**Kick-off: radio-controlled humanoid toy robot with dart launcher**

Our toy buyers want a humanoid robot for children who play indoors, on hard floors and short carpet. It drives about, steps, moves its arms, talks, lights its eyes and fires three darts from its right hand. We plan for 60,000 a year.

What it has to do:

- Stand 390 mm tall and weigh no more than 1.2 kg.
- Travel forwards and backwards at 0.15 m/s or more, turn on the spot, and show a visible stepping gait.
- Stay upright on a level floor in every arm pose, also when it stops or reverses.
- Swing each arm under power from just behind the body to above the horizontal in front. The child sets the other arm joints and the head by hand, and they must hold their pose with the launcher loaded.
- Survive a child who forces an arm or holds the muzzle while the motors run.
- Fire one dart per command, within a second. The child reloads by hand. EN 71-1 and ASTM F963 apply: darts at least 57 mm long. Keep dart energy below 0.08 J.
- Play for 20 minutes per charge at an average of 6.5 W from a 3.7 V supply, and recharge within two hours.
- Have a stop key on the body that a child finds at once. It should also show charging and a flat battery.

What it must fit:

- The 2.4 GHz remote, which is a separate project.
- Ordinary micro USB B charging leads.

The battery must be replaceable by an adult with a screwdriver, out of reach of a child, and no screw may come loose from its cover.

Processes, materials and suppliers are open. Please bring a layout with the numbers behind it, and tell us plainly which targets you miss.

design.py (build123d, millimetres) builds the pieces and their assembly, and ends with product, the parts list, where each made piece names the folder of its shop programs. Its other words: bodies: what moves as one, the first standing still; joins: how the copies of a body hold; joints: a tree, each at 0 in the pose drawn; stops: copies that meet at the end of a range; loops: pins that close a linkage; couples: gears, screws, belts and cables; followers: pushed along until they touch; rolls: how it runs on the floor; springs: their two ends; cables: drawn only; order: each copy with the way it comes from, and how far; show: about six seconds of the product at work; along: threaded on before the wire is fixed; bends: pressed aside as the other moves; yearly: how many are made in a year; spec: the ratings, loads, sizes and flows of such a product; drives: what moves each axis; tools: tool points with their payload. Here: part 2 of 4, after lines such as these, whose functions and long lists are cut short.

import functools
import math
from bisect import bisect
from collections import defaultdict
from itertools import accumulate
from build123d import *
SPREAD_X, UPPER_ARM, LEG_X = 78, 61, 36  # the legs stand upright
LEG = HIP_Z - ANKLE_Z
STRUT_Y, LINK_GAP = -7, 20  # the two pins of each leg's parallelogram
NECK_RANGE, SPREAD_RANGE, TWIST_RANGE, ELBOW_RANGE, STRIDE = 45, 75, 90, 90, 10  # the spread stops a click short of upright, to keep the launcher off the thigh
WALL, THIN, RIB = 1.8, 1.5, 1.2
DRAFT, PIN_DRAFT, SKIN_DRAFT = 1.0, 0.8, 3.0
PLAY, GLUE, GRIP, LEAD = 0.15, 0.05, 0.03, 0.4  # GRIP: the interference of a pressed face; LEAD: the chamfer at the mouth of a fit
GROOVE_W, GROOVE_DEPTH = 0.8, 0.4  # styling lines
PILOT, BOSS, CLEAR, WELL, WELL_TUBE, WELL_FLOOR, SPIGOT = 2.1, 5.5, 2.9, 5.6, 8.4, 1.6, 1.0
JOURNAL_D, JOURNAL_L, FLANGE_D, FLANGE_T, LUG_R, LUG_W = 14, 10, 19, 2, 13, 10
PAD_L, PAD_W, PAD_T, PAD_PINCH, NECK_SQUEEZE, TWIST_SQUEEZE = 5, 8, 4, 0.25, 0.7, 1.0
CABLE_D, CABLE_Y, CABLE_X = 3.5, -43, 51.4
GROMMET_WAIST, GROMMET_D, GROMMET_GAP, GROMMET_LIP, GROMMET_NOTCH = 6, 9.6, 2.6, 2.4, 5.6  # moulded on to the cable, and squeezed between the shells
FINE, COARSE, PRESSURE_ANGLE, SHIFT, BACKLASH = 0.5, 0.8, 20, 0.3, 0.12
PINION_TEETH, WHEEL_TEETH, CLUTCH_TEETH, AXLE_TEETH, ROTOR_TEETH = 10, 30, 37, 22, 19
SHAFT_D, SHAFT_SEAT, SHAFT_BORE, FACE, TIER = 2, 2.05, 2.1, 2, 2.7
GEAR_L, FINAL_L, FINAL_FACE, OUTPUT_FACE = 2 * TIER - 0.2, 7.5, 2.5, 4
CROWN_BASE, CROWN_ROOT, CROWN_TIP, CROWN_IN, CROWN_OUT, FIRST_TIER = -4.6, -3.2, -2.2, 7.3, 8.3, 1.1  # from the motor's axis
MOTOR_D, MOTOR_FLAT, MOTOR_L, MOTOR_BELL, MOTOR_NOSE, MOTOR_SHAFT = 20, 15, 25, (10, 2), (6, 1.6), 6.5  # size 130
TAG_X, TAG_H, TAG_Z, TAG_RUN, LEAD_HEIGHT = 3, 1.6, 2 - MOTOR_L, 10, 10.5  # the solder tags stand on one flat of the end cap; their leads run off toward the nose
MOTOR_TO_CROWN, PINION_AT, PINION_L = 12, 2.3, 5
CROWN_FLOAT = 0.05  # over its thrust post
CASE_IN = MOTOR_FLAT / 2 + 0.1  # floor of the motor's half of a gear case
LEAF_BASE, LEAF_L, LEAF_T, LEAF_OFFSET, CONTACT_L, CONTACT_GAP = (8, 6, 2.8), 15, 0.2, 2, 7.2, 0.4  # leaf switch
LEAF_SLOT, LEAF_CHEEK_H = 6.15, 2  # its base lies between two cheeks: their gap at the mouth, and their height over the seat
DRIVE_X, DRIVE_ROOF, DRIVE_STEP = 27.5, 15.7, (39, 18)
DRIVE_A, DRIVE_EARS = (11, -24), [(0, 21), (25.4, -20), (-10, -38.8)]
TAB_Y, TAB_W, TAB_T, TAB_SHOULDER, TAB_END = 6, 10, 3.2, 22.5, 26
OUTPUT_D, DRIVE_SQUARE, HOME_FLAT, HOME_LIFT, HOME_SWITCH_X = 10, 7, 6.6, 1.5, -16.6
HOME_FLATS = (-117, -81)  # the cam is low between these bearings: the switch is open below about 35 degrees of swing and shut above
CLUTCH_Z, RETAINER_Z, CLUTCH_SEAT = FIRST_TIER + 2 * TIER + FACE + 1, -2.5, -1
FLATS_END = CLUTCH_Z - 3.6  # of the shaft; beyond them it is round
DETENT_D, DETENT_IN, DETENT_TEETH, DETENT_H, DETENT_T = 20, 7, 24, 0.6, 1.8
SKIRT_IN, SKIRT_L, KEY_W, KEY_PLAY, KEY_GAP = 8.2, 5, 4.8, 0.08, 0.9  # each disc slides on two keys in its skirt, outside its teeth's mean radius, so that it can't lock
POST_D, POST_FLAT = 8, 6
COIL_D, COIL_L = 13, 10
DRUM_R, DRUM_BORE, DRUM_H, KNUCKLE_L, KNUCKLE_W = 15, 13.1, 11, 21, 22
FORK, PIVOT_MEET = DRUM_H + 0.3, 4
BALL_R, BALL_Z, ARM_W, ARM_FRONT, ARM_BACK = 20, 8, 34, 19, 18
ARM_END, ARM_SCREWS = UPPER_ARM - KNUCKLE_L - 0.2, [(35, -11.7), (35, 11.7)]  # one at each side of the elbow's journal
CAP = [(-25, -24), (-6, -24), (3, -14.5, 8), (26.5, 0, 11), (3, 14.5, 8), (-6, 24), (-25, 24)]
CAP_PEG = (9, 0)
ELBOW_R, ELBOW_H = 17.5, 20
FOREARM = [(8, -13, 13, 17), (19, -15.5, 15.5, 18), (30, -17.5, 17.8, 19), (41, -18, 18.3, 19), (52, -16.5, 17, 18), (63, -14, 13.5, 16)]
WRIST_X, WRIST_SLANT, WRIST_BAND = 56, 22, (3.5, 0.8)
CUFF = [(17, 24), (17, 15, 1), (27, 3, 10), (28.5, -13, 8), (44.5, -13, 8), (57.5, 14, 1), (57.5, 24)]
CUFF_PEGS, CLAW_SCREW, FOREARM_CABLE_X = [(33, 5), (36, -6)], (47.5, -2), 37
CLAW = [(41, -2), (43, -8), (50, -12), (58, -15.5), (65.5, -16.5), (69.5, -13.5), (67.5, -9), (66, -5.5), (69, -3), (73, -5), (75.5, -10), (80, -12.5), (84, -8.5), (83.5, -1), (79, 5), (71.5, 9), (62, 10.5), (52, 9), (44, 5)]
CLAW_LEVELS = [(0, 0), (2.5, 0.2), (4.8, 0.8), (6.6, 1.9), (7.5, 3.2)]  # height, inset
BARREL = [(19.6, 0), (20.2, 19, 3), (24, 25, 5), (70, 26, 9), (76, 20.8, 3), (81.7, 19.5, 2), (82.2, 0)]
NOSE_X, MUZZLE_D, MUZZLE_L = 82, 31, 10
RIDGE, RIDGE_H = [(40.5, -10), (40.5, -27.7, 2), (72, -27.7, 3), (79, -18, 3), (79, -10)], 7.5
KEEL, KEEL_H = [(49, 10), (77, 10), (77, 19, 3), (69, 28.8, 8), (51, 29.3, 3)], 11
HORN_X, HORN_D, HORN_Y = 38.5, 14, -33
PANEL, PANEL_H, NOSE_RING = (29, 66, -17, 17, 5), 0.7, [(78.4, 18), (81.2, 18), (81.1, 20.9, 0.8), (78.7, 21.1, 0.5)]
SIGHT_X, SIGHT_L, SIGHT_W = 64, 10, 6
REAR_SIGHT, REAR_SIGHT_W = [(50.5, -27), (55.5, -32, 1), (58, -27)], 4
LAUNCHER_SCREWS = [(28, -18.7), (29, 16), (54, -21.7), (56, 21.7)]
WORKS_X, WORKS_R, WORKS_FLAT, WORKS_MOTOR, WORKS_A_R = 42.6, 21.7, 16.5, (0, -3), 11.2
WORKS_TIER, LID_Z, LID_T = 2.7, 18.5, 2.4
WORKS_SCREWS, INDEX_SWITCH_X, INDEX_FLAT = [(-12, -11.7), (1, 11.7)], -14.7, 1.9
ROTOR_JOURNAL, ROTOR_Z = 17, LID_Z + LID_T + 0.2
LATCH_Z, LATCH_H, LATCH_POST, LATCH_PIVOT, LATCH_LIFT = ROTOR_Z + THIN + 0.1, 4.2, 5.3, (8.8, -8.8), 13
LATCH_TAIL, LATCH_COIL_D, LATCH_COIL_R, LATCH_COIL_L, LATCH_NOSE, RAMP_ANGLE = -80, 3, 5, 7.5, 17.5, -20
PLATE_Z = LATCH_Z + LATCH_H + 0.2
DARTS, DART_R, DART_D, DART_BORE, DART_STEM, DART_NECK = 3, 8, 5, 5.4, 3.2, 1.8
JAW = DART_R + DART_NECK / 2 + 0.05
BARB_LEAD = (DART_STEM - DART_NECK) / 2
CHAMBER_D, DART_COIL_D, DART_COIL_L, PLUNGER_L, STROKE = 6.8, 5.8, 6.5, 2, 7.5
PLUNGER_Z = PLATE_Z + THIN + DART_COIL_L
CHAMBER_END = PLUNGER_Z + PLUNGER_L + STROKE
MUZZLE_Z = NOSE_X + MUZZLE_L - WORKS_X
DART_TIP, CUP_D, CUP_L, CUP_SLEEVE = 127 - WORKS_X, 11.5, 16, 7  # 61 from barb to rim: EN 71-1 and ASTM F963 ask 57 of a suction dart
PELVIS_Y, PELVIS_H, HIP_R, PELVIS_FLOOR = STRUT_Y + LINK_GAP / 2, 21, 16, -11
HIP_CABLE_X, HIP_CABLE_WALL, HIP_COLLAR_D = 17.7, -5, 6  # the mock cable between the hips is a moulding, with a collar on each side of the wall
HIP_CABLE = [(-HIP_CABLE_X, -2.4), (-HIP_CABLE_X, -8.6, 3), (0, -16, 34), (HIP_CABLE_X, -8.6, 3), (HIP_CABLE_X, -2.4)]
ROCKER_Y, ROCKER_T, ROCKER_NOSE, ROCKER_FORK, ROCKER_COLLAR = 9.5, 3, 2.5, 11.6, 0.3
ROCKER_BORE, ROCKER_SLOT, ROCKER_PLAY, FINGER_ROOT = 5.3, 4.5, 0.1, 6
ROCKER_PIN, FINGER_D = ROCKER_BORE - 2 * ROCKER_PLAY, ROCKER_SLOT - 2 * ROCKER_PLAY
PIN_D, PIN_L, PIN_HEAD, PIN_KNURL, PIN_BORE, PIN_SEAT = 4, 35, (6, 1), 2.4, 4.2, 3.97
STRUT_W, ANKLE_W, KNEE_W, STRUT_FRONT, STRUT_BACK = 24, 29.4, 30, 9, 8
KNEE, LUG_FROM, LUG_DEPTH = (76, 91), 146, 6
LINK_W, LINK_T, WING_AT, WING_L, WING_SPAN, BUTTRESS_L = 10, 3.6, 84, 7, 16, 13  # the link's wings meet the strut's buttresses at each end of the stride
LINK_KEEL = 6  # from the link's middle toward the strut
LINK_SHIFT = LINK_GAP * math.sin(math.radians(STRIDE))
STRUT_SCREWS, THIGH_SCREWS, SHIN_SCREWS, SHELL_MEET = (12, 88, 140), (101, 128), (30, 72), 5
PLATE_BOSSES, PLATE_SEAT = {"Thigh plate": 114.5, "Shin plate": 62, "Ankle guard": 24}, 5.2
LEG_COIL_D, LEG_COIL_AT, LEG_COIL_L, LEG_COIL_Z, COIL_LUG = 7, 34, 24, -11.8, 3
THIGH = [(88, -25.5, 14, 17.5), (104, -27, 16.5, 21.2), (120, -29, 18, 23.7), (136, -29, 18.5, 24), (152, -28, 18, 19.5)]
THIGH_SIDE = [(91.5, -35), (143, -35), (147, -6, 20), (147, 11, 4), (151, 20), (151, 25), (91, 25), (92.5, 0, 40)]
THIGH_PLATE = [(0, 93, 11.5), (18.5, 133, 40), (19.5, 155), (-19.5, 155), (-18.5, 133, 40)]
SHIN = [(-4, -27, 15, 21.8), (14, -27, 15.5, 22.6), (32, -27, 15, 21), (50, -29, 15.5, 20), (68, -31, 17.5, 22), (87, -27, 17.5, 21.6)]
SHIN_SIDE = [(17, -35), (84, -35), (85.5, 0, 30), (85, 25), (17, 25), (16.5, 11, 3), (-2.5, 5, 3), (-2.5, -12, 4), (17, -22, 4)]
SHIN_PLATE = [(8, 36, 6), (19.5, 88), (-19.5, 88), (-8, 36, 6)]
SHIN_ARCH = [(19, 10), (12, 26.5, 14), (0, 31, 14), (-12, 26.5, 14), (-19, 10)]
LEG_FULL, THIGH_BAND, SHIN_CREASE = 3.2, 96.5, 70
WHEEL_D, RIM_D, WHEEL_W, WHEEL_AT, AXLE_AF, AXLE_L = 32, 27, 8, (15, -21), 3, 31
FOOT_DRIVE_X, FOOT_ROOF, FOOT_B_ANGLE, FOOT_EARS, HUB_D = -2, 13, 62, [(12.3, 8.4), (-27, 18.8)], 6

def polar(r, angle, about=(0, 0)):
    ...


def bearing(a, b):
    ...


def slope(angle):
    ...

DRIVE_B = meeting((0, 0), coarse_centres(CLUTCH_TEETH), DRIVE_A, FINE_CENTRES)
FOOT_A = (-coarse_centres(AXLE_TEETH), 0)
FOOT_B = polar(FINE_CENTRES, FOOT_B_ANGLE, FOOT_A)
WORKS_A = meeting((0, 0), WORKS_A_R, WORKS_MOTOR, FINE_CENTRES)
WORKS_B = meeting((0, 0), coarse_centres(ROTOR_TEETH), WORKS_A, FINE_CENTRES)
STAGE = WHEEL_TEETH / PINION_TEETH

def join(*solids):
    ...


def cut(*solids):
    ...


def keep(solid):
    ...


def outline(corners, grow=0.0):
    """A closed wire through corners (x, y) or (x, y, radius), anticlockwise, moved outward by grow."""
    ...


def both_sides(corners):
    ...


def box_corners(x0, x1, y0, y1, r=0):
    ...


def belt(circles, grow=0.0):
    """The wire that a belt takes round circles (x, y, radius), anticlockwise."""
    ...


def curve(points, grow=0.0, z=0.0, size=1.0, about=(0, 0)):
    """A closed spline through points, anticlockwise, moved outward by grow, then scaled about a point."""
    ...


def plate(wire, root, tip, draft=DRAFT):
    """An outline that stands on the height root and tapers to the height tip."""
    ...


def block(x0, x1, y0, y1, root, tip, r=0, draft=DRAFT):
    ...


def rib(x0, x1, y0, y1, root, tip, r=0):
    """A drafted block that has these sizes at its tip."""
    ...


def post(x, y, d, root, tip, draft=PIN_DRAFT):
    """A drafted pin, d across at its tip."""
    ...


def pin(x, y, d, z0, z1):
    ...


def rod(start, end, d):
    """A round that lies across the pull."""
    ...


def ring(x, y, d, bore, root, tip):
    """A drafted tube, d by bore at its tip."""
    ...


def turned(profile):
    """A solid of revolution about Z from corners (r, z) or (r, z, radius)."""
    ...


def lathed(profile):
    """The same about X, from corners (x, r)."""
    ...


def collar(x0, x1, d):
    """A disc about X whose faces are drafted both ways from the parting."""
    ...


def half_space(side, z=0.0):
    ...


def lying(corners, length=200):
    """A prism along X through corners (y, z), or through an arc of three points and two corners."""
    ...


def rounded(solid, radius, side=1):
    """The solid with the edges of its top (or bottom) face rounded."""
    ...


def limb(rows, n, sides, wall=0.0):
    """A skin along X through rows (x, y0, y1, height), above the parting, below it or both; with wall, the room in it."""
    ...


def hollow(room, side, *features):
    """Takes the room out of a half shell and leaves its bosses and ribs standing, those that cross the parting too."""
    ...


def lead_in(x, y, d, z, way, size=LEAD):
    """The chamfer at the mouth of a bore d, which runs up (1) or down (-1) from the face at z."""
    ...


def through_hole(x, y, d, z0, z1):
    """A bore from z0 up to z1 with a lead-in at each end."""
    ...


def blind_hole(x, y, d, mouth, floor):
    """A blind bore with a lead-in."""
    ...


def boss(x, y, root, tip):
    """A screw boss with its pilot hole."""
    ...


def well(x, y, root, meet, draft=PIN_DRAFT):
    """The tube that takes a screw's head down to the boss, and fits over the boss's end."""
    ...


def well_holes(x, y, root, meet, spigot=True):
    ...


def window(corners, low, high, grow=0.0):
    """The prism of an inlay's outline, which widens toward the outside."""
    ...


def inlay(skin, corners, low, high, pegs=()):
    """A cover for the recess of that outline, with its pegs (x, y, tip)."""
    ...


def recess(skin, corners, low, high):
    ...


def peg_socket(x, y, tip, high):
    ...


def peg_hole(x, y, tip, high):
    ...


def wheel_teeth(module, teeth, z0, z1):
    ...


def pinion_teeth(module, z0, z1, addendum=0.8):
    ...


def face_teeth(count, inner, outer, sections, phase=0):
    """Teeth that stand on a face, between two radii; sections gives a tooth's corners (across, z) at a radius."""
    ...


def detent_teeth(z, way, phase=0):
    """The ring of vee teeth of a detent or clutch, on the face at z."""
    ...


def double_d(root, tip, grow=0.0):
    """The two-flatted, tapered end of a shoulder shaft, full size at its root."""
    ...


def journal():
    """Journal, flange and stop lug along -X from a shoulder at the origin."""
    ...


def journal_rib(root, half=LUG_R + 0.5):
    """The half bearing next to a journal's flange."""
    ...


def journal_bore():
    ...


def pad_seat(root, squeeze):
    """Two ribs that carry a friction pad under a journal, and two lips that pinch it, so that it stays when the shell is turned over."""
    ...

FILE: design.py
def make_hip_cable():
    path = Wire(outline(HIP_CABLE).edges().sort_by(Axis.Y)[:-1])
    inside = HIP_CABLE_WALL + WALL + 0.1
    with BuildPart() as part:
        with BuildSketch(Plane(HIP_CABLE[0], x_dir=(-1, 0, 0), z_dir=(0, -1, 0))):
            Circle(CABLE_D / 2)
        sweep(path=path)
        join(*[Pos(s * HIP_CABLE_X, 0) * Rot(0, 0, 90) * collar(y, y + THIN, HIP_COLLAR_D) for s in (1, -1) for y in (inside, HIP_CABLE_WALL - 0.1 - THIN)])
    return part.part


def make_rocker():
    """Z is up and Y back. Its forks take the fingers of the two rear links; it is a stiff plate, so that the legs can't both lean one way."""
    y, t, w, slot = LINK_GAP / 2, ROCKER_T / 2, ROCKER_FORK / 2, ROCKER_SLOT / 2
    arm = [(4, -ROCKER_NOSE, 8), (LEG_X - 7, y - w, 8), (LEG_X + 3.5, y - w, 1), (LEG_X + 3.5, y + w, 1)]
    top = HIP_R - ROCKER_Y
    with BuildPart() as part:
        join(plate(outline(both_sides(arm)), ROCKER_COLLAR - t, ROCKER_COLLAR + t))
        join(pin(0, 0, ROCKER_PIN, -t - 2.5, top), pin(0, 0, ROCKER_PIN + 2.4, -t, top - WALL - 0.2))
        cut(pin(0, 0, 2.4, -10, 10), *[block(s * (LEG_X - 3), s * (LEG_X + 5), y - slot, y + slot, -3, 3, 1, 0) for s in (1, -1)])
    return part.part


# Gears


@functools.cache
def make_motor_pinion():
    """Pressed on until the shaft meets the floor of its bore."""
    with BuildPart() as part:
        join(pinion_teeth(FINE, 0, PINION_L, 0.9))
        cut(blind_hole(0, 0, SHAFT_D - 0.05, 0, MOTOR_SHAFT - PINION_AT))
    return part.part


@functools.cache
def make_crown_gear():
    """Z = 0 is the motor's axis. The crown's teeth are the racks that the motor's pinion rolls on at each radius."""
    def sections(radius):
        r, pitch, angle = radius / STAGE, FINE * PINION_TEETH / 2, math.radians(PRESSURE_ANGLE)
        here = math.acos(pitch * math.cos(angle) / r)
        pinion = r / pitch * FINE * (math.pi / 2 + 2 * SHIFT * math.tan(angle)) + 2 * r * (math.tan(angle) - angle - math.tan(here) + here)
        half = lambda z: (2 * math.pi * r / PINION_TEETH - pinion - BACKLASH) / 2 - (r + z) * math.tan(here)
        return [(-half(CROWN_ROOT), CROWN_ROOT), (half(CROWN_ROOT), CROWN_ROOT), (half(CROWN_TIP), CROWN_TIP), (-half(CROWN_TIP), CROWN_TIP)]
    with BuildPart() as part:
        join(pin(0, 0, 2 * CROWN_OUT + 0.2, CROWN_BASE, CROWN_ROOT), *face_teeth(WHEEL_TEETH, CROWN_IN, CROWN_OUT, sections))
        join(pinion_teeth(FINE, CROWN_ROOT, FIRST_TIER + TIER - 0.2))
        cut(through_hole(0, 0, SHAFT_BORE, CROWN_BASE, FIRST_TIER + TIER - 0.2))
    return part.part


def compound_gear(module, face, length):
    with BuildPart() as part:
        join(wheel_teeth(FINE, WHEEL_TEETH, 0, face), pinion_teeth(module, face, length))
        cut(through_hole(0, 0, SHAFT_BORE, 0, length))
    return part.part


@functools.cache
def make_compound_gear():
    return compound_gear(FINE, FACE, GEAR_L)


@functools.cache
def make_final_gear():
    return compound_gear(COARSE, FINAL_FACE, FINAL_L)


@functools.cache
def make_axle_gear():
    """Its hub runs in both halves of the foot's gear case and has a hexagon bore for the axle."""
    z = FIRST_TIER + TIER + FACE + 1
    with BuildPart() as part:
        join(wheel_teeth(COARSE, AXLE_TEETH, z, z + OUTPUT_FACE))
        join(turned([(0, -CASE_IN - THIN), (HUB_D / 2, -CASE_IN - THIN), (HUB_D / 2, -CASE_IN + 0.2), (3.6, -CASE_IN + 0.2), (3.85, z + 1),
                     (3.7, FOOT_ROOF - 0.2), (HUB_D / 2, FOOT_ROOF - 0.2), (HUB_D / 2, FOOT_ROOF + THIN), (0, FOOT_ROOF + THIN)]))
        cut(ring(0, 0, 11.6, 7.9, z + OUTPUT_FACE + 1, z + 2.4))
        with BuildSketch():
            RegularPolygon(AXLE_AF / 2 - GRIP, 6, major_radius=False)
        extrude(amount=20, both=True, mode=Mode.SUBTRACT)
        for end, grip, way in ((-CASE_IN - THIN, -1, 1), (FOOT_ROOF + THIN, 6.5, -1)):  # the hexagon grips in the middle; funnels lead to it
            cut(turned([(0, end), (2.2, end), (1.85, end + way * LEAD), (1.75, grip), (1.3, grip + way * 0.6), (0, grip + way * 0.6)]))
    return part.part


@functools.cache
def make_clutch_wheel():
    """Loose on the shoulder shaft; it drives through the vee teeth on its side."""
    with BuildPart() as part:
        join(wheel_teeth(COARSE, CLUTCH_TEETH, 0, OUTPUT_FACE), *detent_teeth(0, -1))
        cut(ring(0, 0, 23.6, 12, OUTPUT_FACE + 1, 2), through_hole(0, 0, POST_D + 0.2, 0, OUTPUT_FACE))
    return part.part


@functools.cache
def make_detent_disc():
    """Z = 0 is the face that its teeth mesh with. The spring lies inside its skirt, whose two slots take the keys."""
    back, w = -DETENT_H - DETENT_T, KEY_W / 2 + KEY_PLAY
    end = back - SKIRT_L
    with BuildPart() as part:
        join(post(0, 0, DETENT_D - 0.2, -DETENT_H, end), *detent_teeth(-DETENT_H, 1, 0.5))
        cut(post(0, 0, 2 * SKIRT_IN - 0.2, end, back), through_hole(0, 0, POST_D + 2 * PLAY, back, -DETENT_H))
        cut(lying([(-w, back), (-w, end + 0.6), (-w - LEAD, end), (w + LEAD, end), (w, end + 0.6), (w, back)]))
    return part.part


@functools.cache
def make_shoulder_shaft():
    collar, nose, half = CLUTCH_Z + OUTPUT_FACE, DRIVE_ROOF + THIN + 0.2, DRIVE_SQUARE / 2
    with BuildPart() as part:
        join(double_d(FLATS_END, RETAINER_Z - 1.5))
        join(turned([(0, FLATS_END), (POST_D / 2, FLATS_END), (POST_D / 2, collar), (6, collar), (6, DRIVE_ROOF - 0.2), (OUTPUT_D / 2, DRIVE_ROOF - 0.2), (OUTPUT_D / 2, nose), (0, nose)]))
        join(block(-half, half, -half, half, nose, nose + 2.8, 1.2, 0), block(-half, half, -half, half, nose + 2.8, nose + 9, 1.2, PIN_DRAFT))
        chamfer(part.faces().sort_by(Axis.Z)[-1].edges(), LEAD)
        cut(post(0, 0, 3.6, nose + 10, RETAINER_Z + 6.8), pin(0, 0, PILOT, RETAINER_Z - 2, RETAINER_Z + 5.6))
    return part.part


@functools.cache
def make_clutch_retainer():
    """Home cam, inner journal, spring seat and the keys of the clutch's disc. Its screw draws it tight on the shaft's tapered flats."""
    low, flange, (first, last) = RETAINER_Z - 2.6, CLUTCH_SEAT - RIB, HOME_FLATS
    corner = polar(HOME_FLAT / math.cos(math.radians(last - first) / 2), (first + last) / 2)
    flats = plate(outline([(*corner, HOME_FLAT), polar(30, last + 90, corner), (0, 30), polar(30, first - 90, corner)]), low, flange, 0)
    keys = ring(0, 0, DETENT_D - 0.4, 2 * SKIRT_IN, CLUTCH_SEAT, CLUTCH_Z - DETENT_H - DETENT_T - KEY_GAP) & rib(-15, 15, -KEY_W / 2, KEY_W / 2, CLUTCH_SEAT, CLUTCH_Z - DETENT_H - DETENT_T - KEY_GAP)
    with BuildPart() as part:
        join(pin(0, 0, 2 * (HOME_FLAT + HOME_LIFT), low, flange) & flats, post(0, 0, WELL_TUBE, low, -CASE_IN - THIN), pin(0, 0, DETENT_D, flange, CLUTCH_SEAT))
        join(post(0, 0, 10.2, CLUTCH_SEAT, FLATS_END - 0.4), *keys.solids())
        cut(double_d(FLATS_END, RETAINER_Z - 1.5, -GRIP / 2), lead_in(0, 0, POST_D, FLATS_END - 0.4, -1), *well_holes(0, 0, -12, RETAINER_Z - 1.5, False))
    return part.part


# Gear cases


def motor_seat(a):
    """The place of a motor that drives the crown on shaft a: Z along its shaft, X across its round sides."""
    return Plane((a[0] - MOTOR_TO_CROWN, a[1], 0), x_dir=(0, 1, 0), z_dir=(1, 0, 0)).location


def motor_corners(a):
    x, r = a[0] - MOTOR_TO_CROWN - MOTOR_L + 0.15, 2
    return [(x, a[1] + s * (MOTOR_D / 2 + 0.1 + THIN - r), r) for s in (1, -1)]


def motor_ribs(a, root):
    face = a[0] - MOTOR_TO_CROWN
    return [rib(face + 0.2, face + 1.4, a[1] - 7, a[1] + 7, root, 0)] + [rib(face - 17, face - 15.8, a[1] - 7, a[1] + 7, root, CASE_IN)] * (root > 0)


def motor_notches(a):
    face = a[0] - MOTOR_TO_CROWN
    return [rod((face - 1, a[1], 0), (face + 3, a[1], 0), MOTOR_NOSE[0] + 0.1), rod((face - MOTOR_L - 4, a[1], 0), (face - MOTOR_L + 1, a[1], 0), MOTOR_BELL[0] + 0.1)]


def case_ears(ears, middle, side):
    """Screw ears outside a gear case: bosses on the gear half, pads that fit over them on the motor half."""
    r, height = (BOSS / 2, 7.2) if side > 0 else (WELL_TUBE / 2, -WELL_FLOOR - SPIGOT)
    lugs = [plate(belt([(*ear, r), (*polar(4.6, bearing(ear, middle), ear), r)]), 0, height) for ear in ears]
    return lugs + [pin(*ear, BOSS, -SPIGOT, 0) for ear in ears if side > 0]


def ear_holes(ears, side):
    return [post(*ear, PILOT - 0.2, -2, 6) for ear in ears] if side > 0 else [h for ear in ears for h in (pin(*ear, CLEAR, -4, 0), blind_hole(*ear, BOSS + 2 * PLAY, 0, -SPIGOT))]


def switch_seat(at, root, seat, spans):
    """The boss of a leaf switch, and two cheeks that keep it square to its cam; spans: from where to where each runs, the one on the cam's side first."""
    way, w = math.copysign(1, seat - root), LEAF_SLOT / 2
    tip = seat + way * LEAF_CHEEK_H
    mouth = lying([(-w - 0.3, tip), (0.1 - w, tip - way * 0.6), (w - 0.1, tip - way * 0.6), (w + 0.3, tip)])
    cheeks = [rib(x0, x1, s * w, s * (w + RIB), root, tip).cut(mouth) for s, (x0, x1) in zip((1, -1), spans)]
    webs = [rib(-2, min(x1, 2), s * 1.6, s * (w + 0.4), root, seat - way * 0.3) for s, (_, x1) in zip((1, -1), spans)]
    return [Pos(*at) * feature for feature in (Rot(0, 0, -90) * boss(0, 0, root, seat), *cheeks, *webs)]


def motor_half(rim, a, b, ears, middle, shaft_end, journal_d, lugs=(), holes=()):
    """The half of a gear case that the motor and the crown lie in. A post under the mesh keeps the crown from tipping, and a window frees the motor's tags."""
    tags, thrust = a[0] - MOTOR_TO_CROWN + TAG_Z, CROWN_BASE - CROWN_FLOAT
    with BuildPart() as part:
        join(plate(belt(rim), 0, -CASE_IN - THIN), *case_ears(ears, middle, -1), *lugs)
        hollow(plate(belt(rim, -THIN), 0, -CASE_IN), -1, *motor_ribs(a, -10), post(*a, 6, -10, thrust), post(*b, 4.6, -10, thrust), post(a[0] - CROWN_IN, a[1], 2, -10, thrust - 0.03),
               post(*polar(4.6, bearing(a, b), b), 2.4, -10, FIRST_TIER - 0.2))
        cut(*motor_notches(a), *ear_holes(ears, -1), *[blind_hole(*at, SHAFT_SEAT, thrust, shaft_end - 0.1) for at in (a, b)], blind_hole(0, 0, journal_d, -CASE_IN, -12), *holes,
            block(tags - 1.6, tags + TAG_RUN - 2.5, a[1] - TAG_X - 1.6, a[1] + TAG_X + 1.6, -12, -CASE_IN + 0.5, 1, 0))
    return part.part


DRIVE_RIM = [(*DRIVE_A, 11.6), (*DRIVE_B, 10.4), (0, 0, 17.8), *motor_corners(DRIVE_A)]
FOOT_RIM = [(0, 0, 11.6), (*FOOT_B, 10), *motor_corners(FOOT_A)]
DRIVE_MIDDLE, FOOT_CASE_MIDDLE = (0, -15), (-22, 0)
DRIVE_SHAFT, FOOT_SHAFT, WORKS_SHAFT = (-7.8, 24), (-6.8, 20), 18  # where the gear shafts start, and their lengths
HOME_SWITCH = (HOME_SWITCH_X, -HOME_FLAT - LEAF_OFFSET - 0.1)
HOME_LEAD = (HOME_SWITCH_X + 3.4, HOME_SWITCH[1])
HOME_CHEEKS = [(-3.4, 1), (-4, 4)]  # the first is short, to clear the clutch wheel


def drive_tabs(side):
    """The tabs that the chest and the back hold a shoulder drive by."""
    return [block(s * 8, s * end, TAB_Y - w / 2, TAB_Y + w / 2, 0, side * TAB_T / 2, draft=0) for s in (1, -1) for end, w in ((TAB_SHOULDER, TAB_W + 3), (TAB_END, TAB_W))]


@functools.cache
def make_shoulder_motor_case():
    return motor_half(DRIVE_RIM, DRIVE_A, DRIVE_B, DRIVE_EARS, DRIVE_MIDDLE, DRIVE_SHAFT[0], WELL_TUBE + 0.25, drive_tabs(-1), [pin(*HOME_LEAD, 3.5, -12, -5)])


@functools.cache
def make_shoulder_gear_case():
    angle, distance = DRIVE_STEP
    posts = [(DRIVE_A, FIRST_TIER + TIER + GEAR_L + 0.2), (DRIVE_B, FIRST_TIER + 2 * TIER + FINAL_L + 0.2)]
    step = lambda wall: Rot(0, 0, angle) * block(-60, -distance + wall, -60, 60, 20, CASE_IN + 0.4 + THIN - wall)
    with BuildPart() as part:
        join(plate(belt(DRIVE_RIM), 0, DRIVE_ROOF + THIN).cut(step(0)), *case_ears(DRIVE_EARS, DRIVE_MIDDLE, 1), *drive_tabs(1))
        hollow(plate(belt(DRIVE_RIM, -THIN), 0, DRIVE_ROOF).cut(step(THIN)), 1, *motor_ribs(DRIVE_A, 17), *switch_seat(HOME_SWITCH, 17, RETAINER_Z + 0.2, HOME_CHEEKS),
               Pos(*HOME_SWITCH) * rib(-7, -2.5, LEAF_SLOT / 2, LEAF_SLOT / 2 + RIB, 17, 0.3),  # ties the short cheek to the wall
               *[post(*at, 4.6, 17, z) for at, z in posts])
        cut(*motor_notches(DRIVE_A), *ear_holes(DRIVE_EARS, 1), *[blind_hole(*at, SHAFT_SEAT, z, sum(DRIVE_SHAFT)) for at, z in posts], blind_hole(0, 0, OUTPUT_D + 0.2, DRIVE_ROOF, 20))
    return part.part


@functools.cache
def make_foot_motor_case():
    return motor_half(FOOT_RIM, FOOT_A, FOOT_B, FOOT_EARS, FOOT_CASE_MIDDLE, FOOT_SHAFT[0], HUB_D + 0.2)


@functools.cache
def make_foot_gear_case():
    posts = [(FOOT_A, 4.6, FIRST_TIER + TIER + FINAL_L + 0.2), (FOOT_B, 4.3, FIRST_TIER + GEAR_L + 0.2)]
    with BuildPart() as part:
        join(plate(belt(FOOT_RIM), 0, FOOT_ROOF + THIN), *case_ears(FOOT_EARS, FOOT_CASE_MIDDLE, 1))
        hollow(plate(belt(FOOT_RIM, -THIN), 0, FOOT_ROOF), 1, *motor_ribs(FOOT_A, 14), *[post(*at, d, 14, z) for at, d, z in posts])
        cut(*motor_notches(FOOT_A), *ear_holes(FOOT_EARS, 1), *[blind_hole(*at, SHAFT_SEAT, z, sum(FOOT_SHAFT)) for at, _, z in posts], blind_hole(0, 0, HUB_D + 0.2, FOOT_ROOF, 20))
    return part.part


# Arms


def knuckle_blank():
    """The grey block of shoulders and elbows: a drum with detent teeth in its floor, a neck, and a journal."""
    floor, w = DRUM_H - WALL, KNUCKLE_W / 2
    drum = [(DRUM_R - 0.2, -DRUM_H), (DRUM_R, 0), (DRUM_R - 0.2, DRUM_H), (0, DRUM_H), (0, -DRUM_H)]
    with BuildPart() as part:
        join(turned(drum), *[block(-KNUCKLE_L, -5, -w, w, 0, s * DRUM_H) for s in (1, -1)])
        cut(post(0, 0, 2 * DRUM_BORE, -DRUM_H, floor), through_hole(0, 0, POST_D + 0.3, floor, DRUM_H),
            block(-KNUCKLE_L + WALL, -10, -w + WALL, w - WALL, -DRUM_H, floor, 1).cut(post(0, 0, 2 * DRUM_R - 0.6, DRUM_H, -12)))
        join(*detent_teeth(floor, -1), *[Pos(-KNUCKLE_L, 0) * s for s in journal()])
    return part.part


def knuckle_core():
    """The square socket for the shoulder shaft."""
    half = DRIVE_SQUARE / 2 - 0.04
    return Rot(0, 90, 0) * block(-half, half, -half, half, -60, -KNUCKLE_L - 1, 1.16, 0)


@functools.cache
def make_knuckle():
    with BuildPart() as part:
        add(knuckle_blank())
        cut(knuckle_core())
    return part.part


def fork_front(root):
    """The pivot post and the thrust ring of a knuckle's joint."""
    sleeve = post(0, 0, POST_D - 0.1, root, PIVOT_MEET + SPIGOT + 0.2).fuse(pin(0, 0, BOSS, PIVOT_MEET, DRUM_H))
    return [sleeve.cut(post(0, 0, PILOT - 0.4, PIVOT_MEET, PIVOT_MEET + 14.3)).rotate(Axis.Z, 180), ring(0, 0, 23, 20, root, DRUM_H + 0.02)]


def fork_back(root):
    """The pivot's screw well, the seat of the detent spring, and the sleeve that the drum runs on, with a pair of ribs for each key of the disc."""
    disc, r = DRUM_H - WALL - DETENT_H - DETENT_T, DRUM_BORE
    top = disc - KEY_GAP
    sleeve = turned([(r - 1.8, root), (r + 1.1, root), (r + 0.85, -FORK), (r + 0.1, -FORK), (r - 0.2, top - LEAD), (r - 0.2 - LEAD, top), (r - 1.4, top)])
    keys = [rib(s * SKIRT_IN, s * (r - 1.3), t * (KEY_W / 2 - RIB), t * KEY_W / 2, root, top) for s in (1, -1) for t in (1, -1)]
    return [well(0, 0, root, PIVOT_MEET), sleeve, *keys, *[Rot(0, 0, a) * rib(-6.6, 6.6, -RIB / 2, RIB / 2, root, disc - COIL_L) for a in (45, -45)]]


def fork_gap(side, reach=90):
    """The room that a knuckle's neck sweeps round its drum, that many degrees each way; its ends are the joint's stops."""
    middle = KNUCKLE_W / 2 / math.cos(math.radians(90 - reach))
    end = middle - 30 * slope(90 - reach)
    corners = [(-30, -30), (end, -30), *[(middle, 0)] * (reach < 90), (end, 30), (-30, 30)]
    return plate(outline(corners), 0, side * FORK).cut(pin(0, 0, 2 * DRUM_R - 0.4, -20, 20))


def trunk(x0, x1, width, height, radius, wall):
    """A bar along X with round shoulders."""
    bar = block(x0, x1 - wall, -width / 2 + wall, width / 2 - wall, 0, height - math.copysign(1, height) * wall)
    return bar.fillet(radius - wall, bar.faces().sort_by(Axis.Z)[-(height > 0)].edges().filter_by(Axis.X))


def drum(r, height, radius, wall):
    return rounded(plate(Wire.make_circle(r - wall), 0, height - math.copysign(wall, height)), radius - wall, height)


def ball_skin(wall):
    r = BALL_R - wall
    start = polar(r, 2, (0, BALL_Z))
    foot = (start[0] + start[1] * slope(2), 0)
    edges = [Edge.make_line((0, 0), foot), Edge.make_line(foot, start), Edge.make_three_point_arc(start, polar(r, 45, (0, BALL_Z)), (0, BALL_Z + r)), Edge.make_line((0, BALL_Z + r), (0, 0))]
    return Solid.revolve(Plane.XZ * Face(Wire(edges)), 360, Axis.Z)


ON_ARM_END = Pos(UPPER_ARM - KNUCKLE_L, 0)
BALL_TOP, CAP_PEG_TIP, CAP_SOCKET = BALL_R + BALL_Z, 20, 4.4


def twist_ribs(root):
    """The half bearing of the elbow's knuckle, the stop for its lug, and the webs that tie the two screws to bearing and walls."""
    webs = [rib(x - 3.5, ARM_END, y, math.copysign(ARM_W / 2, y), root, 0).cut(pin(x, y, BOSS - 1, -30, 30)) for x, y in ARM_SCREWS]
    return [ON_ARM_END * journal_rib(root, ARM_W / 2), ON_ARM_END * rib(-JOURNAL_L - FLANGE_T, -JOURNAL_L + 0.6, -LUG_W / 2 - 2.5, -LUG_W / 2 - 0.06, root, math.copysign(8.4, root)), *webs]

@functools.cache
def make_upper_arm_front():
    shield = plate(outline([(10, -15), (27, -13, 8), (35, 0, 9), (27, 13, 8), (10, 15)]), 5, 25, 3) & trunk(6, ARM_END - 2, ARM_W + 1.6, ARM_FRONT + 0.8, 9.8, 0)
    with BuildPart() as part:
        join(ball_skin(0), trunk(5, ARM_END, ARM_W, ARM_FRONT, 9, 0), shield)
        cut(recess(ball_skin, CAP, FORK - 1, 32))
        hollow(ball_skin(WALL).fuse(trunk(5, ARM_END, ARM_W, ARM_FRONT, 9, WALL)), 1, *fork_front(30), *[boss(x, y, 25, -SPIGOT) for x, y in ARM_SCREWS], *twist_ribs(22), peg_socket(*CAP_PEG, CAP_PEG_TIP, 32))
        cut(fork_gap(1, SPREAD_RANGE), ON_ARM_END * journal_bore(), post(0, 0, CAP_SOCKET, 32, 19.5), peg_hole(*CAP_PEG, CAP_PEG_TIP, 32))
    return part.part


@functools.cache
def make_upper_arm_back():
    with BuildPart() as part:
        join(drum(BALL_R + 0.3, -22, 4, 0), trunk(5, ARM_END, ARM_W, -ARM_BACK, 5, 0))
        join(*[rib(x, x + 1.4, -7.5, 7.5, -ARM_BACK + 0.5, -ARM_BACK - 1, 0.6) for x in (27.5, 30.5, 33.5, 36.5)])  # ribs of the mock servo
        hollow(drum(BALL_R + 0.3, -22, 4, WALL).fuse(trunk(5, ARM_END, ARM_W, -ARM_BACK, 5, WALL)), -1, *fork_back(-21), *[well(x, y, -22, -SPIGOT) for x, y in ARM_SCREWS], *twist_ribs(-18), *[ON_ARM_END * r for r in pad_seat(-18, TWIST_SQUEEZE)])
        cut(fork_gap(-1, SPREAD_RANGE), ON_ARM_END * journal_bore(), *well_holes(0, 0, -25, PIVOT_MEET), *[h for x, y in ARM_SCREWS for h in well_holes(x, y, -25, -SPIGOT)])
    return part.part


@functools.cache
def make_shoulder_cap():
    with BuildPart() as part:
        inlay(ball_skin, CAP, FORK, 32, [(*CAP_PEG, CAP_PEG_TIP)])
        join(post(0, 0, CAP_SOCKET - 2 * GLUE, BALL_TOP - 0.3, 22).cut(post(0, 0, 1.8, 21, BALL_TOP - 1.2)))
    return part.part


@functools.cache
def make_friction_pad():
    with BuildPart() as part:
        with BuildSketch():
            Rectangle(PAD_L, PAD_W)
        extrude(amount=PAD_T)
    return part.part


def elbow_fork(side):
    """What the two halves of both forearms have at the elbow."""
    return fork_front(ELBOW_H - 1) if side > 0 else fork_back(-ELBOW_H + 1)


# Left forearm

ON_WRIST = Pos(WRIST_X, 0) * Rot(0, 0, -WRIST_SLANT)


def wrist_side(wall):
    return ON_WRIST * block(-70, -wall, -50, 50, 0, 30)


@functools.cache
def forearm_skin(wall):
    return limb(FOREARM, 3, (1,), wall)


def claw_skin(levels, grow=0.0):
    return Solid.make_loft([curve(CLAW, grow - inset, z) for z, inset in levels])


CUFF_PEG_TIP, CLAW_MEET = 13, 7
ON_FOREARM = Pos(FOREARM_CABLE_X, 17.4) * Rot(0, 0, 90)


def grommet_notch():
    return rod((-3, 0, 0), (3, 0, 0), GROMMET_NOTCH)


def forearm_half(side):
    flip = (lambda s: s) if side > 0 else (lambda s: s.mirror(Plane.XY))
    screw = [boss(*CLAW_SCREW, 22, CLAW_MEET), *[peg_socket(x, y, CUFF_PEG_TIP, 22) for x, y in CUFF_PEGS]] if side > 0 else [well(*CLAW_SCREW, -22, CLAW_MEET)]
    band = forearm_skin(-WRIST_BAND[1]) & (ON_WRIST * block(-WRIST_BAND[0], 0.6, -50, 50, 0, 30))
    with BuildPart() as part:
        join(flip(forearm_skin(0).fuse(band) & wrist_side(0)), drum(ELBOW_R, side * ELBOW_H, 3, 0))
        hollow(flip(forearm_skin(WALL) & wrist_side(WALL)).fuse(drum(ELBOW_R, side * ELBOW_H, 3, WALL)), side, *elbow_fork(side), *screw)
        cut(fork_gap(side))
        cut(flip(claw_skin(CLAW_LEVELS, 0.2) & (ON_WRIST * block(-2.8, 1, -30, 30, 0, 10, draft=0))), ON_FOREARM * grommet_notch())
        if side > 0:
            cut(recess(forearm_skin, CUFF, -1, 22), *[peg_hole(x, y, CUFF_PEG_TIP, 22) for x, y in CUFF_PEGS])
        else:
            cut(*well_holes(0, 0, -25, PIVOT_MEET), *well_holes(*CLAW_SCREW, -25, CLAW_MEET))
    return part.part


def make_forearm_front():
    return forearm_half(1)


def make_forearm_back():
    return forearm_half(-1)


def make_forearm_cover():
    with BuildPart() as part:
        inlay(forearm_skin, CUFF, -1, 22, [(x, y, CUFF_PEG_TIP) for x, y in CUFF_PEGS])
        cut(ON_FOREARM * rod((-3, 0, 0), (3, 0, 0), GROMMET_WAIST + 2.4))
    return part.part


def claw_half():
    """The forearm's screw tube passes through its root."""
    with BuildPart() as part:
        join(claw_skin(CLAW_LEVELS))
        cut(claw_skin([(0, 0), (2.2, 0.25), (4.2, 0.8), (5.8, 1.8)], -THIN).cut(post(*CLAW_SCREW, WELL_TUBE + 3, 8, 0)))
        cut(post(*CLAW_SCREW, WELL_TUBE + 0.35, 9, -1))
    return part.part


def make_claw_front():
    return claw_half()


def make_claw_back():
    with BuildPart() as part:
        add(mirror(claw_half(), Plane.XY, mode=Mode.PRIVATE))
    return part.part


# Launcher

ON_WORKS = Pos(WORKS_X, 0) * Rot(0, 90, 0)
ON_HORN = Pos(HORN_X, HORN_Y + WALL / 2) * Rot(0, 0, -90)
SIGHT_Y = -27.6
CUP_DEPTH = 13


def barrel_skin(wall):
    section = Face(outline([*[(x, -r, *c) for x, r, *c in BARREL], *BARREL[-2:0:-1]], -wall)) & Face.make_rect(300, 100, Plane((0, 50, 0)))
    return Solid.revolve(section.face(), 360, Axis.X)


def launcher_skin(side, wall):
    """The barrel with its ridge, keel and cable horn, and the elbow's disc."""
    barrel = barrel_skin(wall) & half_space(side)
    horn = Pos(HORN_X, 0) * Rot(0, 0, -90) * lathed([(15, 0), (15, HORN_D / 2 + 0.5 - wall), (-HORN_Y - wall, HORN_D / 2 - wall, 2.2 - wall), (-HORN_Y - wall + 0.1, 0)])
    fins = [plate(outline(corners, -wall), 0, high - wall) for corners, high in ((RIDGE, RIDGE_H), (KEEL, KEEL_H))]
    fins = [f if wall else rounded(f, 1.6) for f in fins]
    fins = [f if side > 0 else f.mirror(Plane.XY) for f in fins]
    return barrel.fuse(horn & half_space(side), *fins, trunk(8, 27, 29.6, side * 18.5, 8, wall), drum(ELBOW_R, side * ELBOW_H, 3, wall))


def launcher_half(side):
    root, y = side * 27, WORKS_MOTOR[1]
    cradle = lambda x, d, half=12, at=0: rib(x, x + RIB, at - half, at + half, root, 0).cut(rod((x - 1, at, 0), (x + 3, at, 0), d))
    cup = MOTOR_FLAT / 2 + THIN + 0.3
    ribs = [cradle(WORKS_X - RIB - 0.35, 2 * WORKS_R - 4), cradle(WORKS_X + 2, 2 * WORKS_R + 0.2), cradle(WORKS_X + 16, 2 * WORKS_R + 0.2),
            cradle(WORKS_X - MOTOR_L - RIB - 0.2, MOTOR_BELL[0] + 0.2, 8, y), rib(WORKS_X - 11, WORKS_X - 11 + RIB, y - 11, y + 11, root, side * 4).cut(rib(0, WORKS_X, y - cup, y + cup, 0, side * 12))]
    ribs += [cradle(WORKS_X + LID_Z + LID_T + 0.35, 2 * WORKS_R - 4)] * (side > 0)
    ribs += [rib(x - 1.5, x + 1.5, y * 1.1, y * 1.4, root, side * (SPIGOT + 0.1)) for x, y in LAUNCHER_SCREWS[2:]]
    screws = [Pos(x, y) * Rot(0, 0, math.copysign(90, y)) * (boss if side > 0 else well)(0, 0, root, 0) for x, y in LAUNCHER_SCREWS]
    with BuildPart() as part:
        join(launcher_skin(side, 0), plate(outline(box_corners(*PANEL)), side * 10, root, 5) & barrel_skin(-PANEL_H), plate(outline(REAR_SIGHT), 0, side * REAR_SIGHT_W / 2))
        join(lathed(NOSE_RING) & half_space(side))
        hollow(launcher_skin(side, WALL), side, *elbow_fork(side), *ribs, *screws)
        cut(fork_gap(side))
        cut(rod((NOSE_X - 2.6, 0, 0), (NOSE_X + 1, 0, 0), MUZZLE_D + 0.4), ON_HORN * grommet_notch(),
            rib(SIGHT_X - SIGHT_L / 2 - GLUE, SIGHT_X + SIGHT_L / 2 + GLUE, SIGHT_Y - 2, SIGHT_Y + 2.2, 0, side * (SIGHT_W / 2 + GLUE)))
        if side < 0:
            cut(*well_holes(0, 0, -25, PIVOT_MEET), *[h for x, y in LAUNCHER_SCREWS for h in well_holes(x, y, -30, 0)])
    return part.part


def make_launcher_front():
    return launcher_half(1)


def make_launcher_back():
    return launcher_half(-1)


def make_sight_window():
    with BuildPart() as part:
        with BuildSketch():
            RectangleRounded(SIGHT_L + 1, SIGHT_W + 3, 1)
        extrude(amount=-1.1)
        with BuildSketch():
            RectangleRounded(SIGHT_L, SIGHT_W, 0.6)
        extrude(amount=2.8, taper=DRAFT)
    return part.part


# Launcher works

INDEX_SWITCH, INDEX_Z = (INDEX_SWITCH_X, -INDEX_FLAT - LEAF_OFFSET - 0.1), 10.6
INDEX_LEAD, WORKS_SHAFT_Z = (INDEX_SWITCH_X, 5.5), (0.9, 2.0)
INDEX_CHEEKS = [(-7, 4), (-7, 4)]  # both run into the wall
BORES = [360 * k / DARTS for k in range(DARTS)]


def works_outline(wall, root, tip):
    return plate(Wire.make_circle(WORKS_R - wall), root, tip, PIN_DRAFT) & block(-30, 30, -WORKS_FLAT + wall, WORKS_FLAT - wall, root, tip, draft=PIN_DRAFT)


def motor_can(grow, root, tip, draft=0):
    return plate(Wire.make_circle(MOTOR_D / 2 + grow), root, tip, draft) & block(-15, 15, -MOTOR_FLAT / 2 - grow, MOTOR_FLAT / 2 + grow, root, tip, draft=draft)


def make_launcher_gear_case():
    on_motor, posts = Pos(*WORKS_MOTOR), [(WORKS_A, 4.6, WORKS_TIER - 0.2), (WORKS_B, 3.8, WORKS_TIER + TIER - 0.2)]
    with BuildPart() as part:
        join(works_outline(0, LID_Z, 0), on_motor * motor_can(THIN + 0.2, 0, -CUP_DEPTH, PIN_DRAFT))
        cut(works_outline(THIN, LID_Z, THIN).cut(*[post(*at, d, 0, z) for at, d, z in posts], *switch_seat(INDEX_SWITCH, 0, INDEX_Z, INDEX_CHEEKS)))
        cut(on_motor * motor_can(0.17, -CUP_DEPTH, 0, PIN_DRAFT), on_motor * motor_can(0.17 + LEAD, -CUP_DEPTH, 1 - CUP_DEPTH, 30), blind_hole(*WORKS_MOTOR, MOTOR_NOSE[0] + 0.1, 0, 2),
            *[pin(*at, CLEAR, -1, 2) for at in WORKS_SCREWS], pin(*INDEX_LEAD, 4, -1, 2), *[blind_hole(*at, SHAFT_SEAT, z, end) for (at, _, z), end in zip(posts, WORKS_SHAFT_Z)])
    return part.part


def make_launcher_lid():
    """It carries the rotor, and the ramp that trips each latch as it comes by."""
    top, gear = LID_Z + LID_T, WORKS_TIER + 2 * TIER + GEAR_L + 0.2
    ramp = post(*polar(25.4, RAMP_ANGLE), 16, top - 1, LATCH_Z + LATCH_H) & plate(Wire.make_circle(WORKS_R - 0.5), top - 1, 30, PIN_DRAFT)
    with BuildPart() as part:
        join(works_outline(0, LID_Z, top), ramp, *[boss(*at, LID_Z, THIN) for at in WORKS_SCREWS], post(*WORKS_A, 4.3, LID_Z, gear))
        join(works_outline(THIN + 0.1, LID_Z, LID_Z - 1.2).cut(pin(0, 0, 2 * WORKS_R - 5.6, 0, 30)))
        cut(blind_hole(0, 0, ROTOR_JOURNAL + 0.25, top, LID_Z - 0.1), *[blind_hole(*at, SHAFT_SEAT, mouth, z + WORKS_SHAFT + 0.05) for at, mouth, z in zip((WORKS_A, WORKS_B), (gear, LID_Z), WORKS_SHAFT_Z)])
    return part.part


def make_rotor():
    """Index cam, gear, journal and the disc that carries the three latches."""
    gear, deck = WORKS_TIER + 3 * TIER + FACE + 1, ROTOR_Z + THIN
    index = [(*polar(2 * INDEX_FLAT, a + 90), 0.5) for a in BORES]
    fittings = [post(*LATCH_PIVOT, LATCH_POST, deck - 0.5, PLATE_Z), post(JAW - 0.95, 3.1, 1.9, deck - 0.5, deck + 2.5),
                Rot(0, 0, LATCH_TAIL) * block(2, LATCH_COIL_R + 1.5, -2.7, 2.7, deck - 0.5, PLATE_Z - 0.2)]
    with BuildPart() as part:
        join(plate(outline(index), gear, INDEX_Z, 0), wheel_teeth(COARSE, ROTOR_TEETH, gear, LID_Z + 0.1), pin(0, 0, ROTOR_JOURNAL, LID_Z + 0.1, ROTOR_Z), pin(0, 0, 33.6, ROTOR_Z, deck))
        join(post(0, 0, 9.6, deck - 0.5, PLATE_Z - 0.2), *[Rot(0, 0, a) * f for a in BORES for f in fittings])
        cut(post(0, 0, 7.2, PLATE_Z, gear + 1.6), *[Rot(0, 0, a) * post(*LATCH_PIVOT, PILOT - 0.2, PLATE_Z, ROTOR_Z - 1) for a in BORES],
            *[Rot(0, 0, a + LATCH_TAIL) * block(LATCH_COIL_R, 9, -1.6, 1.6, deck, PLATE_Z, draft=0) for a in BORES])
    return part.part


@functools.cache
def make_latch():
    """A lever whose jaw lies in the dart's neck; the ramp presses its tail in."""
    end = LATCH_COIL_R + LATCH_COIL_L
    tail = Rot(0, 0, LATCH_TAIL)
    with BuildPart() as part:
        join(pin(*LATCH_PIVOT, LATCH_POST + 2.7, 0, LATCH_H), plate(outline([(JAW, -7), (JAW + 3.4, -7), (JAW + 3.4, 0, 2), (JAW + 1, 3.6, 0.5), (JAW, 3.6, 0.3)]), 0, LATCH_H, 0),
             tail * plate(outline([(end - 1, -2.7, 0.5), (end + 3, -2.7, 1), (end + 3, 2, 1), (end - 0.5, 7), (end - 3, 5), (end - 1, 2.7)]), 0, LATCH_H, 0), tail * pin(LATCH_NOSE, 0, 3, 0, LATCH_H), tail * block(15, LATCH_NOSE, -1.5, 1.5, 0, LATCH_H, draft=0))
        cut(through_hole(*LATCH_PIVOT, LATCH_POST + 0.3, 0, LATCH_H), pin(DART_R, 0, DART_STEM + 1, 0, LATCH_H - THIN), tail * block(end - 3, end, -1.6, 1.6, 0, LATCH_H, draft=0))
    return part.part


def make_spring_plate():
    """A funnel behind each hole leads the barb's square shoulder through as the dart leaves."""
    with BuildPart() as part:
        with BuildSketch():
            Circle(15.8)
            with PolarLocations(DART_R, DARTS):
                Circle(DART_STEM / 2 + PLAY, mode=Mode.SUBTRACT)
            with PolarLocations(math.hypot(*LATCH_PIVOT), DARTS, bearing((0, 0), LATCH_PIVOT)):
                Circle(CLEAR / 2, mode=Mode.SUBTRACT)
        extrude(amount=THIN)
        cut(*[lead_in(*polar(DART_R, a), DART_STEM + 2 * PLAY, 0, 1, BARB_LEAD) for a in BORES])
    return part.part


def make_barrel_block():
    base, tip = PLATE_Z + THIN, MUZZLE_Z + 3
    barrel = turned([(CHAMBER_D / 2 + 0.17, base), (4.85, base), (4.65, MUZZLE_Z - THIN), (4, MUZZLE_Z - THIN), (3.9, tip, 0.5), (DART_BORE / 2 + 0.06, tip), (DART_BORE / 2, CHAMBER_END), (CHAMBER_D / 2, CHAMBER_END)])
    with BuildPart() as part:
        with BuildSketch(Plane.XY.offset(base)):
            Circle(15.8)
            with PolarLocations(DART_R, DARTS):
                Circle(4.2, mode=Mode.SUBTRACT)
            with PolarLocations(math.hypot(*LATCH_PIVOT), DARTS, bearing((0, 0), LATCH_PIVOT)):
                Circle(CLEAR / 2, mode=Mode.SUBTRACT)
        extrude(amount=RIB)
        with PolarLocations(DART_R, DARTS):
            add(barrel)
    return part.part


def make_muzzle():
    """It turns with the barrels, and is their bearing in the launcher's nose."""
    r, flange = MUZZLE_D / 2, NOSE_X - WALL - 0.3 - WORKS_X
    with BuildPart() as part:
        join(turned([(0, MUZZLE_Z), (0, MUZZLE_Z - THIN), (r - THIN - 0.2, MUZZLE_Z - THIN), (r - THIN, flange - THIN), (r + 1.2, flange - THIN), (r + 1.2, flange), (r, flange), (r - 0.2, MUZZLE_Z, 1)]))
        cut(*[pin(*polar(DART_R, a), 8.2, MUZZLE_Z - 2, MUZZLE_Z + 1) for a in BORES])
    return part.part


@functools.cache
def make_plunger():
    """The flat keeps its gate mark off the chamber's wall. Either way up, a chamfer leads the barb through."""
    with BuildPart() as part:
        join(pin(0, 0, CHAMBER_D - 0.3, 0, PLUNGER_L))
        cut(through_hole(0, 0, DART_STEM + 0.4, 0, PLUNGER_L))
        cut(block(CHAMBER_D / 2 - 0.6, CHAMBER_D, -3, 3, 0, PLUNGER_L, draft=0))
    return part.part


DART_END = DART_TIP - 6


@functools.cache
def make_dart_shaft():
    """Along X: a barb and neck for the latch, the stem that passes through the spring, and the shaft."""
    jaw, shoulder = LATCH_Z + LATCH_H - THIN, PLUNGER_Z + PLUNGER_L
    with BuildPart() as part:
        join(lathed([(jaw - 2.1, 0), (jaw - 2.08, 0.5), (jaw - 0.4, DART_STEM / 2), (jaw - 0.03, DART_STEM / 2), (jaw - 0.02, DART_NECK / 2), (jaw + 1.8, DART_NECK / 2), (jaw + 2.4, DART_STEM / 2),
                     (shoulder, DART_STEM / 2), (shoulder + 0.02, DART_D / 2), (DART_END - 0.4, DART_D / 2), (DART_END - 0.05, DART_D / 2 - 0.4), (DART_END, 0)]))
    return part.part


def cup_blank():
    """Z = 0 is the rim of the suction cup."""
    r = CUP_SLEEVE / 2
    return turned([(0, -2.6), (0, -CUP_L), (r - 0.1, -CUP_L), (r, -4.6, 1), (CUP_D / 2, -1.6, 1.5), (CUP_D / 2, 0), (CUP_D / 2 - 0.8, 0), (2.5, -2.6, 3)])


def shaft_in_cup():
    return make_dart_shaft().rotate(Axis.Y, -90).translate((0, 0, -DART_TIP))


@functools.cache
def make_dart_cup():
    """Moulded over the shaft's end, so that a child can't pull it off."""
    with BuildPart() as part:
        join(cup_blank())
        cut(shaft_in_cup())
    return part.part


# Legs

SIDE_ON = Plane((0, 0, 0), x_dir=(0, 1, 0), z_dir=(1, 0, 0)).location  # leg shells and links, on the strut
STRUT_SIDE = [(ANKLE_W / 2, -6.5), (ANKLE_W / 2, 21), (STRUT_W / 2, 25, 1), (STRUT_W / 2, KNEE[0] - 3, 1), (KNEE_W / 2, KNEE[0]), (KNEE_W / 2, KNEE[1]), (STRUT_W / 2, KNEE[1], 0.5), (STRUT_W / 2, LEG + 5.5)]
STRUT = both_sides(STRUT_SIDE)


def strut_body(height, wall):
    """A channel that steps down at the hip, where it swings in the pelvis."""
    side = math.copysign(1, height)
    return plate(outline(STRUT, -wall), 0, height - side * wall).cut(block(-20, 20, LUG_FROM - wall, LEG + 10, side * 12, side * (LUG_DEPTH - wall)))


def strut_ribs(root):
    """Two webs along the channel."""
    return [rib(x - RIB / 2, x + RIB / 2, 4, LUG_FROM - 1, root, 0) for x in (-6.6, 6.6)]


def strut_notches():
    return [*[rod((-20, y, 0), (20, y, 0), PIN_BORE) for y in (0, LEG)], *[rod((-20, y, 0), (20, y, 0), WELL_TUBE + 0.7) for y in THIGH_SCREWS + SHIN_SCREWS]]


@functools.cache
def make_strut_front():
    with BuildPart() as part:
        join(strut_body(STRUT_FRONT, 0))
        join(*[rounded(block(x - 1.1, x + 1.1, KNEE[0] + 2, KNEE[1] - 0.5, STRUT_FRONT - 1, STRUT_FRONT + 3.2), 0.8) for x in (-12.6, -6.3, 0, 6.3, 12.6)],  # ribs of the knee
             block(-ANKLE_W / 2 + 0.6, ANKLE_W / 2 - 0.6, -6, 20, STRUT_FRONT, STRUT_FRONT + 1.8, draft=10))
        cut(*[block(x - 1.1, x + 1.1, 1, 22, STRUT_FRONT + 2, STRUT_FRONT, 1, 8) for x in (-10, -5, 0, 5, 10)])  # grooves of the ankle panel
        hollow(strut_body(STRUT_FRONT, WALL), 1, *strut_ribs(STRUT_FRONT), *[boss(0, y, STRUT_FRONT, 0) for y in STRUT_SCREWS], *[post(0, y, WELL_TUBE, STRUT_FRONT, PLATE_SEAT) for y in PLATE_BOSSES.values()])
        cut(*strut_notches(), *[h for y in PLATE_BOSSES.values() for h in (pin(0, y, CLEAR, 0, 12), pin(0, y, BOSS + 2 * PLAY, PLATE_SEAT + WELL_FLOOR, 12))])
    return part.part


@functools.cache
def make_strut_back():
    """Its back carries the window of the centring spring and the buttresses that stop the leg."""
    face, w, low, high = -STRUT_BACK, LEG_COIL_D / 2 + 0.3, LEG_COIL_AT, LEG_COIL_AT + LEG_COIL_L
    slot, gap, inner = COIL_LUG / 2 + 0.4, WING_L / 2 + LINK_SHIFT - 0.08, LINK_W / 2 + 0.6
    cage = rib(-w - THIN, w + THIN, low - 2.4, high + 2.4, face + 0.5, LEG_COIL_Z - 3.6).cut(rib(-w, w, low, high, -20, face), rib(-slot, slot, low - 4, high + 4, -20, face))
    notch = rib(-12, 12, WING_AT - gap, WING_AT + gap, -30, 3 - LINK_GAP)
    with BuildPart() as part:
        join(strut_body(face, 0), cage)
        join(*[rib(s * inner, s * WING_SPAN / 2, WING_AT - gap - BUTTRESS_L, WING_AT + gap + BUTTRESS_L, face + 0.5, -LINK_GAP - 2).cut(notch) for s in (1, -1)])
        hollow(strut_body(face, WALL), -1, *strut_ribs(face), *[well(0, y, face, 0) for y in STRUT_SCREWS])
        cut(*strut_notches(), *[h for y in STRUT_SCREWS for h in well_holes(0, y, -12, 0)])
    return part.part


@functools.cache
def make_rear_link():
    """The second bar of the parallelogram, with the spring's window, the wings of the stop and the rocker's finger."""
    low, high, t, middle = LEG_COIL_AT, LEG_COIL_AT + LEG_COIL_L, LINK_T / 2, LINK_GAP + LEG_COIL_Z
    with BuildPart() as part:
        for s in (1, -1):
            join(block(0, LEG, -t, t, 0, s * LINK_W / 2), *[post(x, 0, 2 * PIN_D, 0, s * w / 2) for x, w in ((0, ANKLE_W), (LEG, STRUT_W))])
            join(block(WING_AT - WING_L / 2, WING_AT + WING_L / 2, -t + 0.2, t - 0.2, 0, s * WING_SPAN / 2, draft=PIN_DRAFT))
        join(*[block(x, x + 3.5, 0, middle + 3.3, -COIL_LUG / 2, COIL_LUG / 2, draft=0) for x in (low - 3.5, high)], block(low, high, 0, middle - 4, -0.8, 0.8, draft=0))
        join(block(WING_AT - 8, LEG, -LINK_T, 0, -1, 1, draft=0))  # spine against buckling
        join(block(high, LEG, 0, LINK_KEEL, -1, 1, draft=0))  # keel against the finger's moment
        join(plate(outline([(LEG + 2, -FINGER_ROOT / 2), (LEG + ROCKER_Y, -1.5), (LEG + ROCKER_Y, 1.5), (LEG + 2, FINGER_ROOT / 2)]), -1.5, 1.5, 0), pin(LEG + ROCKER_Y, 0, FINGER_D, -1.5, 1.5))
        cut(*[post(x, 0, PIN_BORE, s * 16, 0) for x in (0, LEG) for s in (1, -1)])
    return part.part


@functools.cache
def leg_skin(rows, sides, wall):
    return limb(rows, LEG_FULL, sides, wall)


def leg_window(corners, grow=0.0):
    """The prism of a plate on the front of the leg."""
    return window(corners, 4.8, 25, grow)


def leg_shell(rows, side_view, plates, screws, side, bands=()):
    """The outer half has the bosses, the inner half the screw wells; both pass through the strut."""
    root = side * 27
    fins = [rib(x - RIB / 2, x + RIB / 2, -7.5, -2, root, side * (STRUT_W / 2 + 0.05)) for x in screws]
    with BuildPart() as part:
        join(leg_skin(tuple(rows), (side,), 0))
        for x in bands:
            cut(rib(x, x + GROOVE_W, -40, 40, root, 0).cut(leg_skin(tuple(rows), (side,), GROOVE_DEPTH)))
        hollow(leg_skin(tuple(rows), (side,), WALL), side, *fins, *[boss(x, 0, root, SHELL_MEET) if side > 0 else well(x, 0, root, SHELL_MEET, DRAFT) for x in screws])
        keep(plate(outline(side_view), 0, side * 30).fuse(block(min(screws) - 6, max(screws) + 6, -6, 6, -10, 10, draft=0)))
        cut(*[SIDE_ON.inverse() * leg_window(corners) for corners in plates])
        if side < 0:
            cut(*[h for x in screws for h in well_holes(x, 0, -30, SHELL_MEET)])
    return part.part


def mirrored(piece, plane):
    with BuildPart() as part:
        add(piece.mirror(plane))
    return part.part


@functools.cache
def make_left_outer_thigh():
    return leg_shell(THIGH, THIGH_SIDE, [THIGH_PLATE], THIGH_SCREWS, 1, [THIGH_BAND])


@functools.cache
def make_left_inner_thigh():
    return leg_shell(THIGH, THIGH_SIDE, [THIGH_PLATE], THIGH_SCREWS, -1, [THIGH_BAND])


@functools.cache
def make_left_outer_shin():
    return leg_shell(SHIN, SHIN_SIDE, [SHIN_PLATE, SHIN_ARCH], SHIN_SCREWS, 1)


@functools.cache
def make_left_inner_shin():
    return leg_shell(SHIN, SHIN_SIDE, [SHIN_PLATE, SHIN_ARCH], SHIN_SCREWS, -1)


def make_right_outer_thigh():
    return mirrored(make_left_outer_thigh(), Plane.XY)


def make_right_inner_thigh():
    return mirrored(make_left_inner_thigh(), Plane.XY)
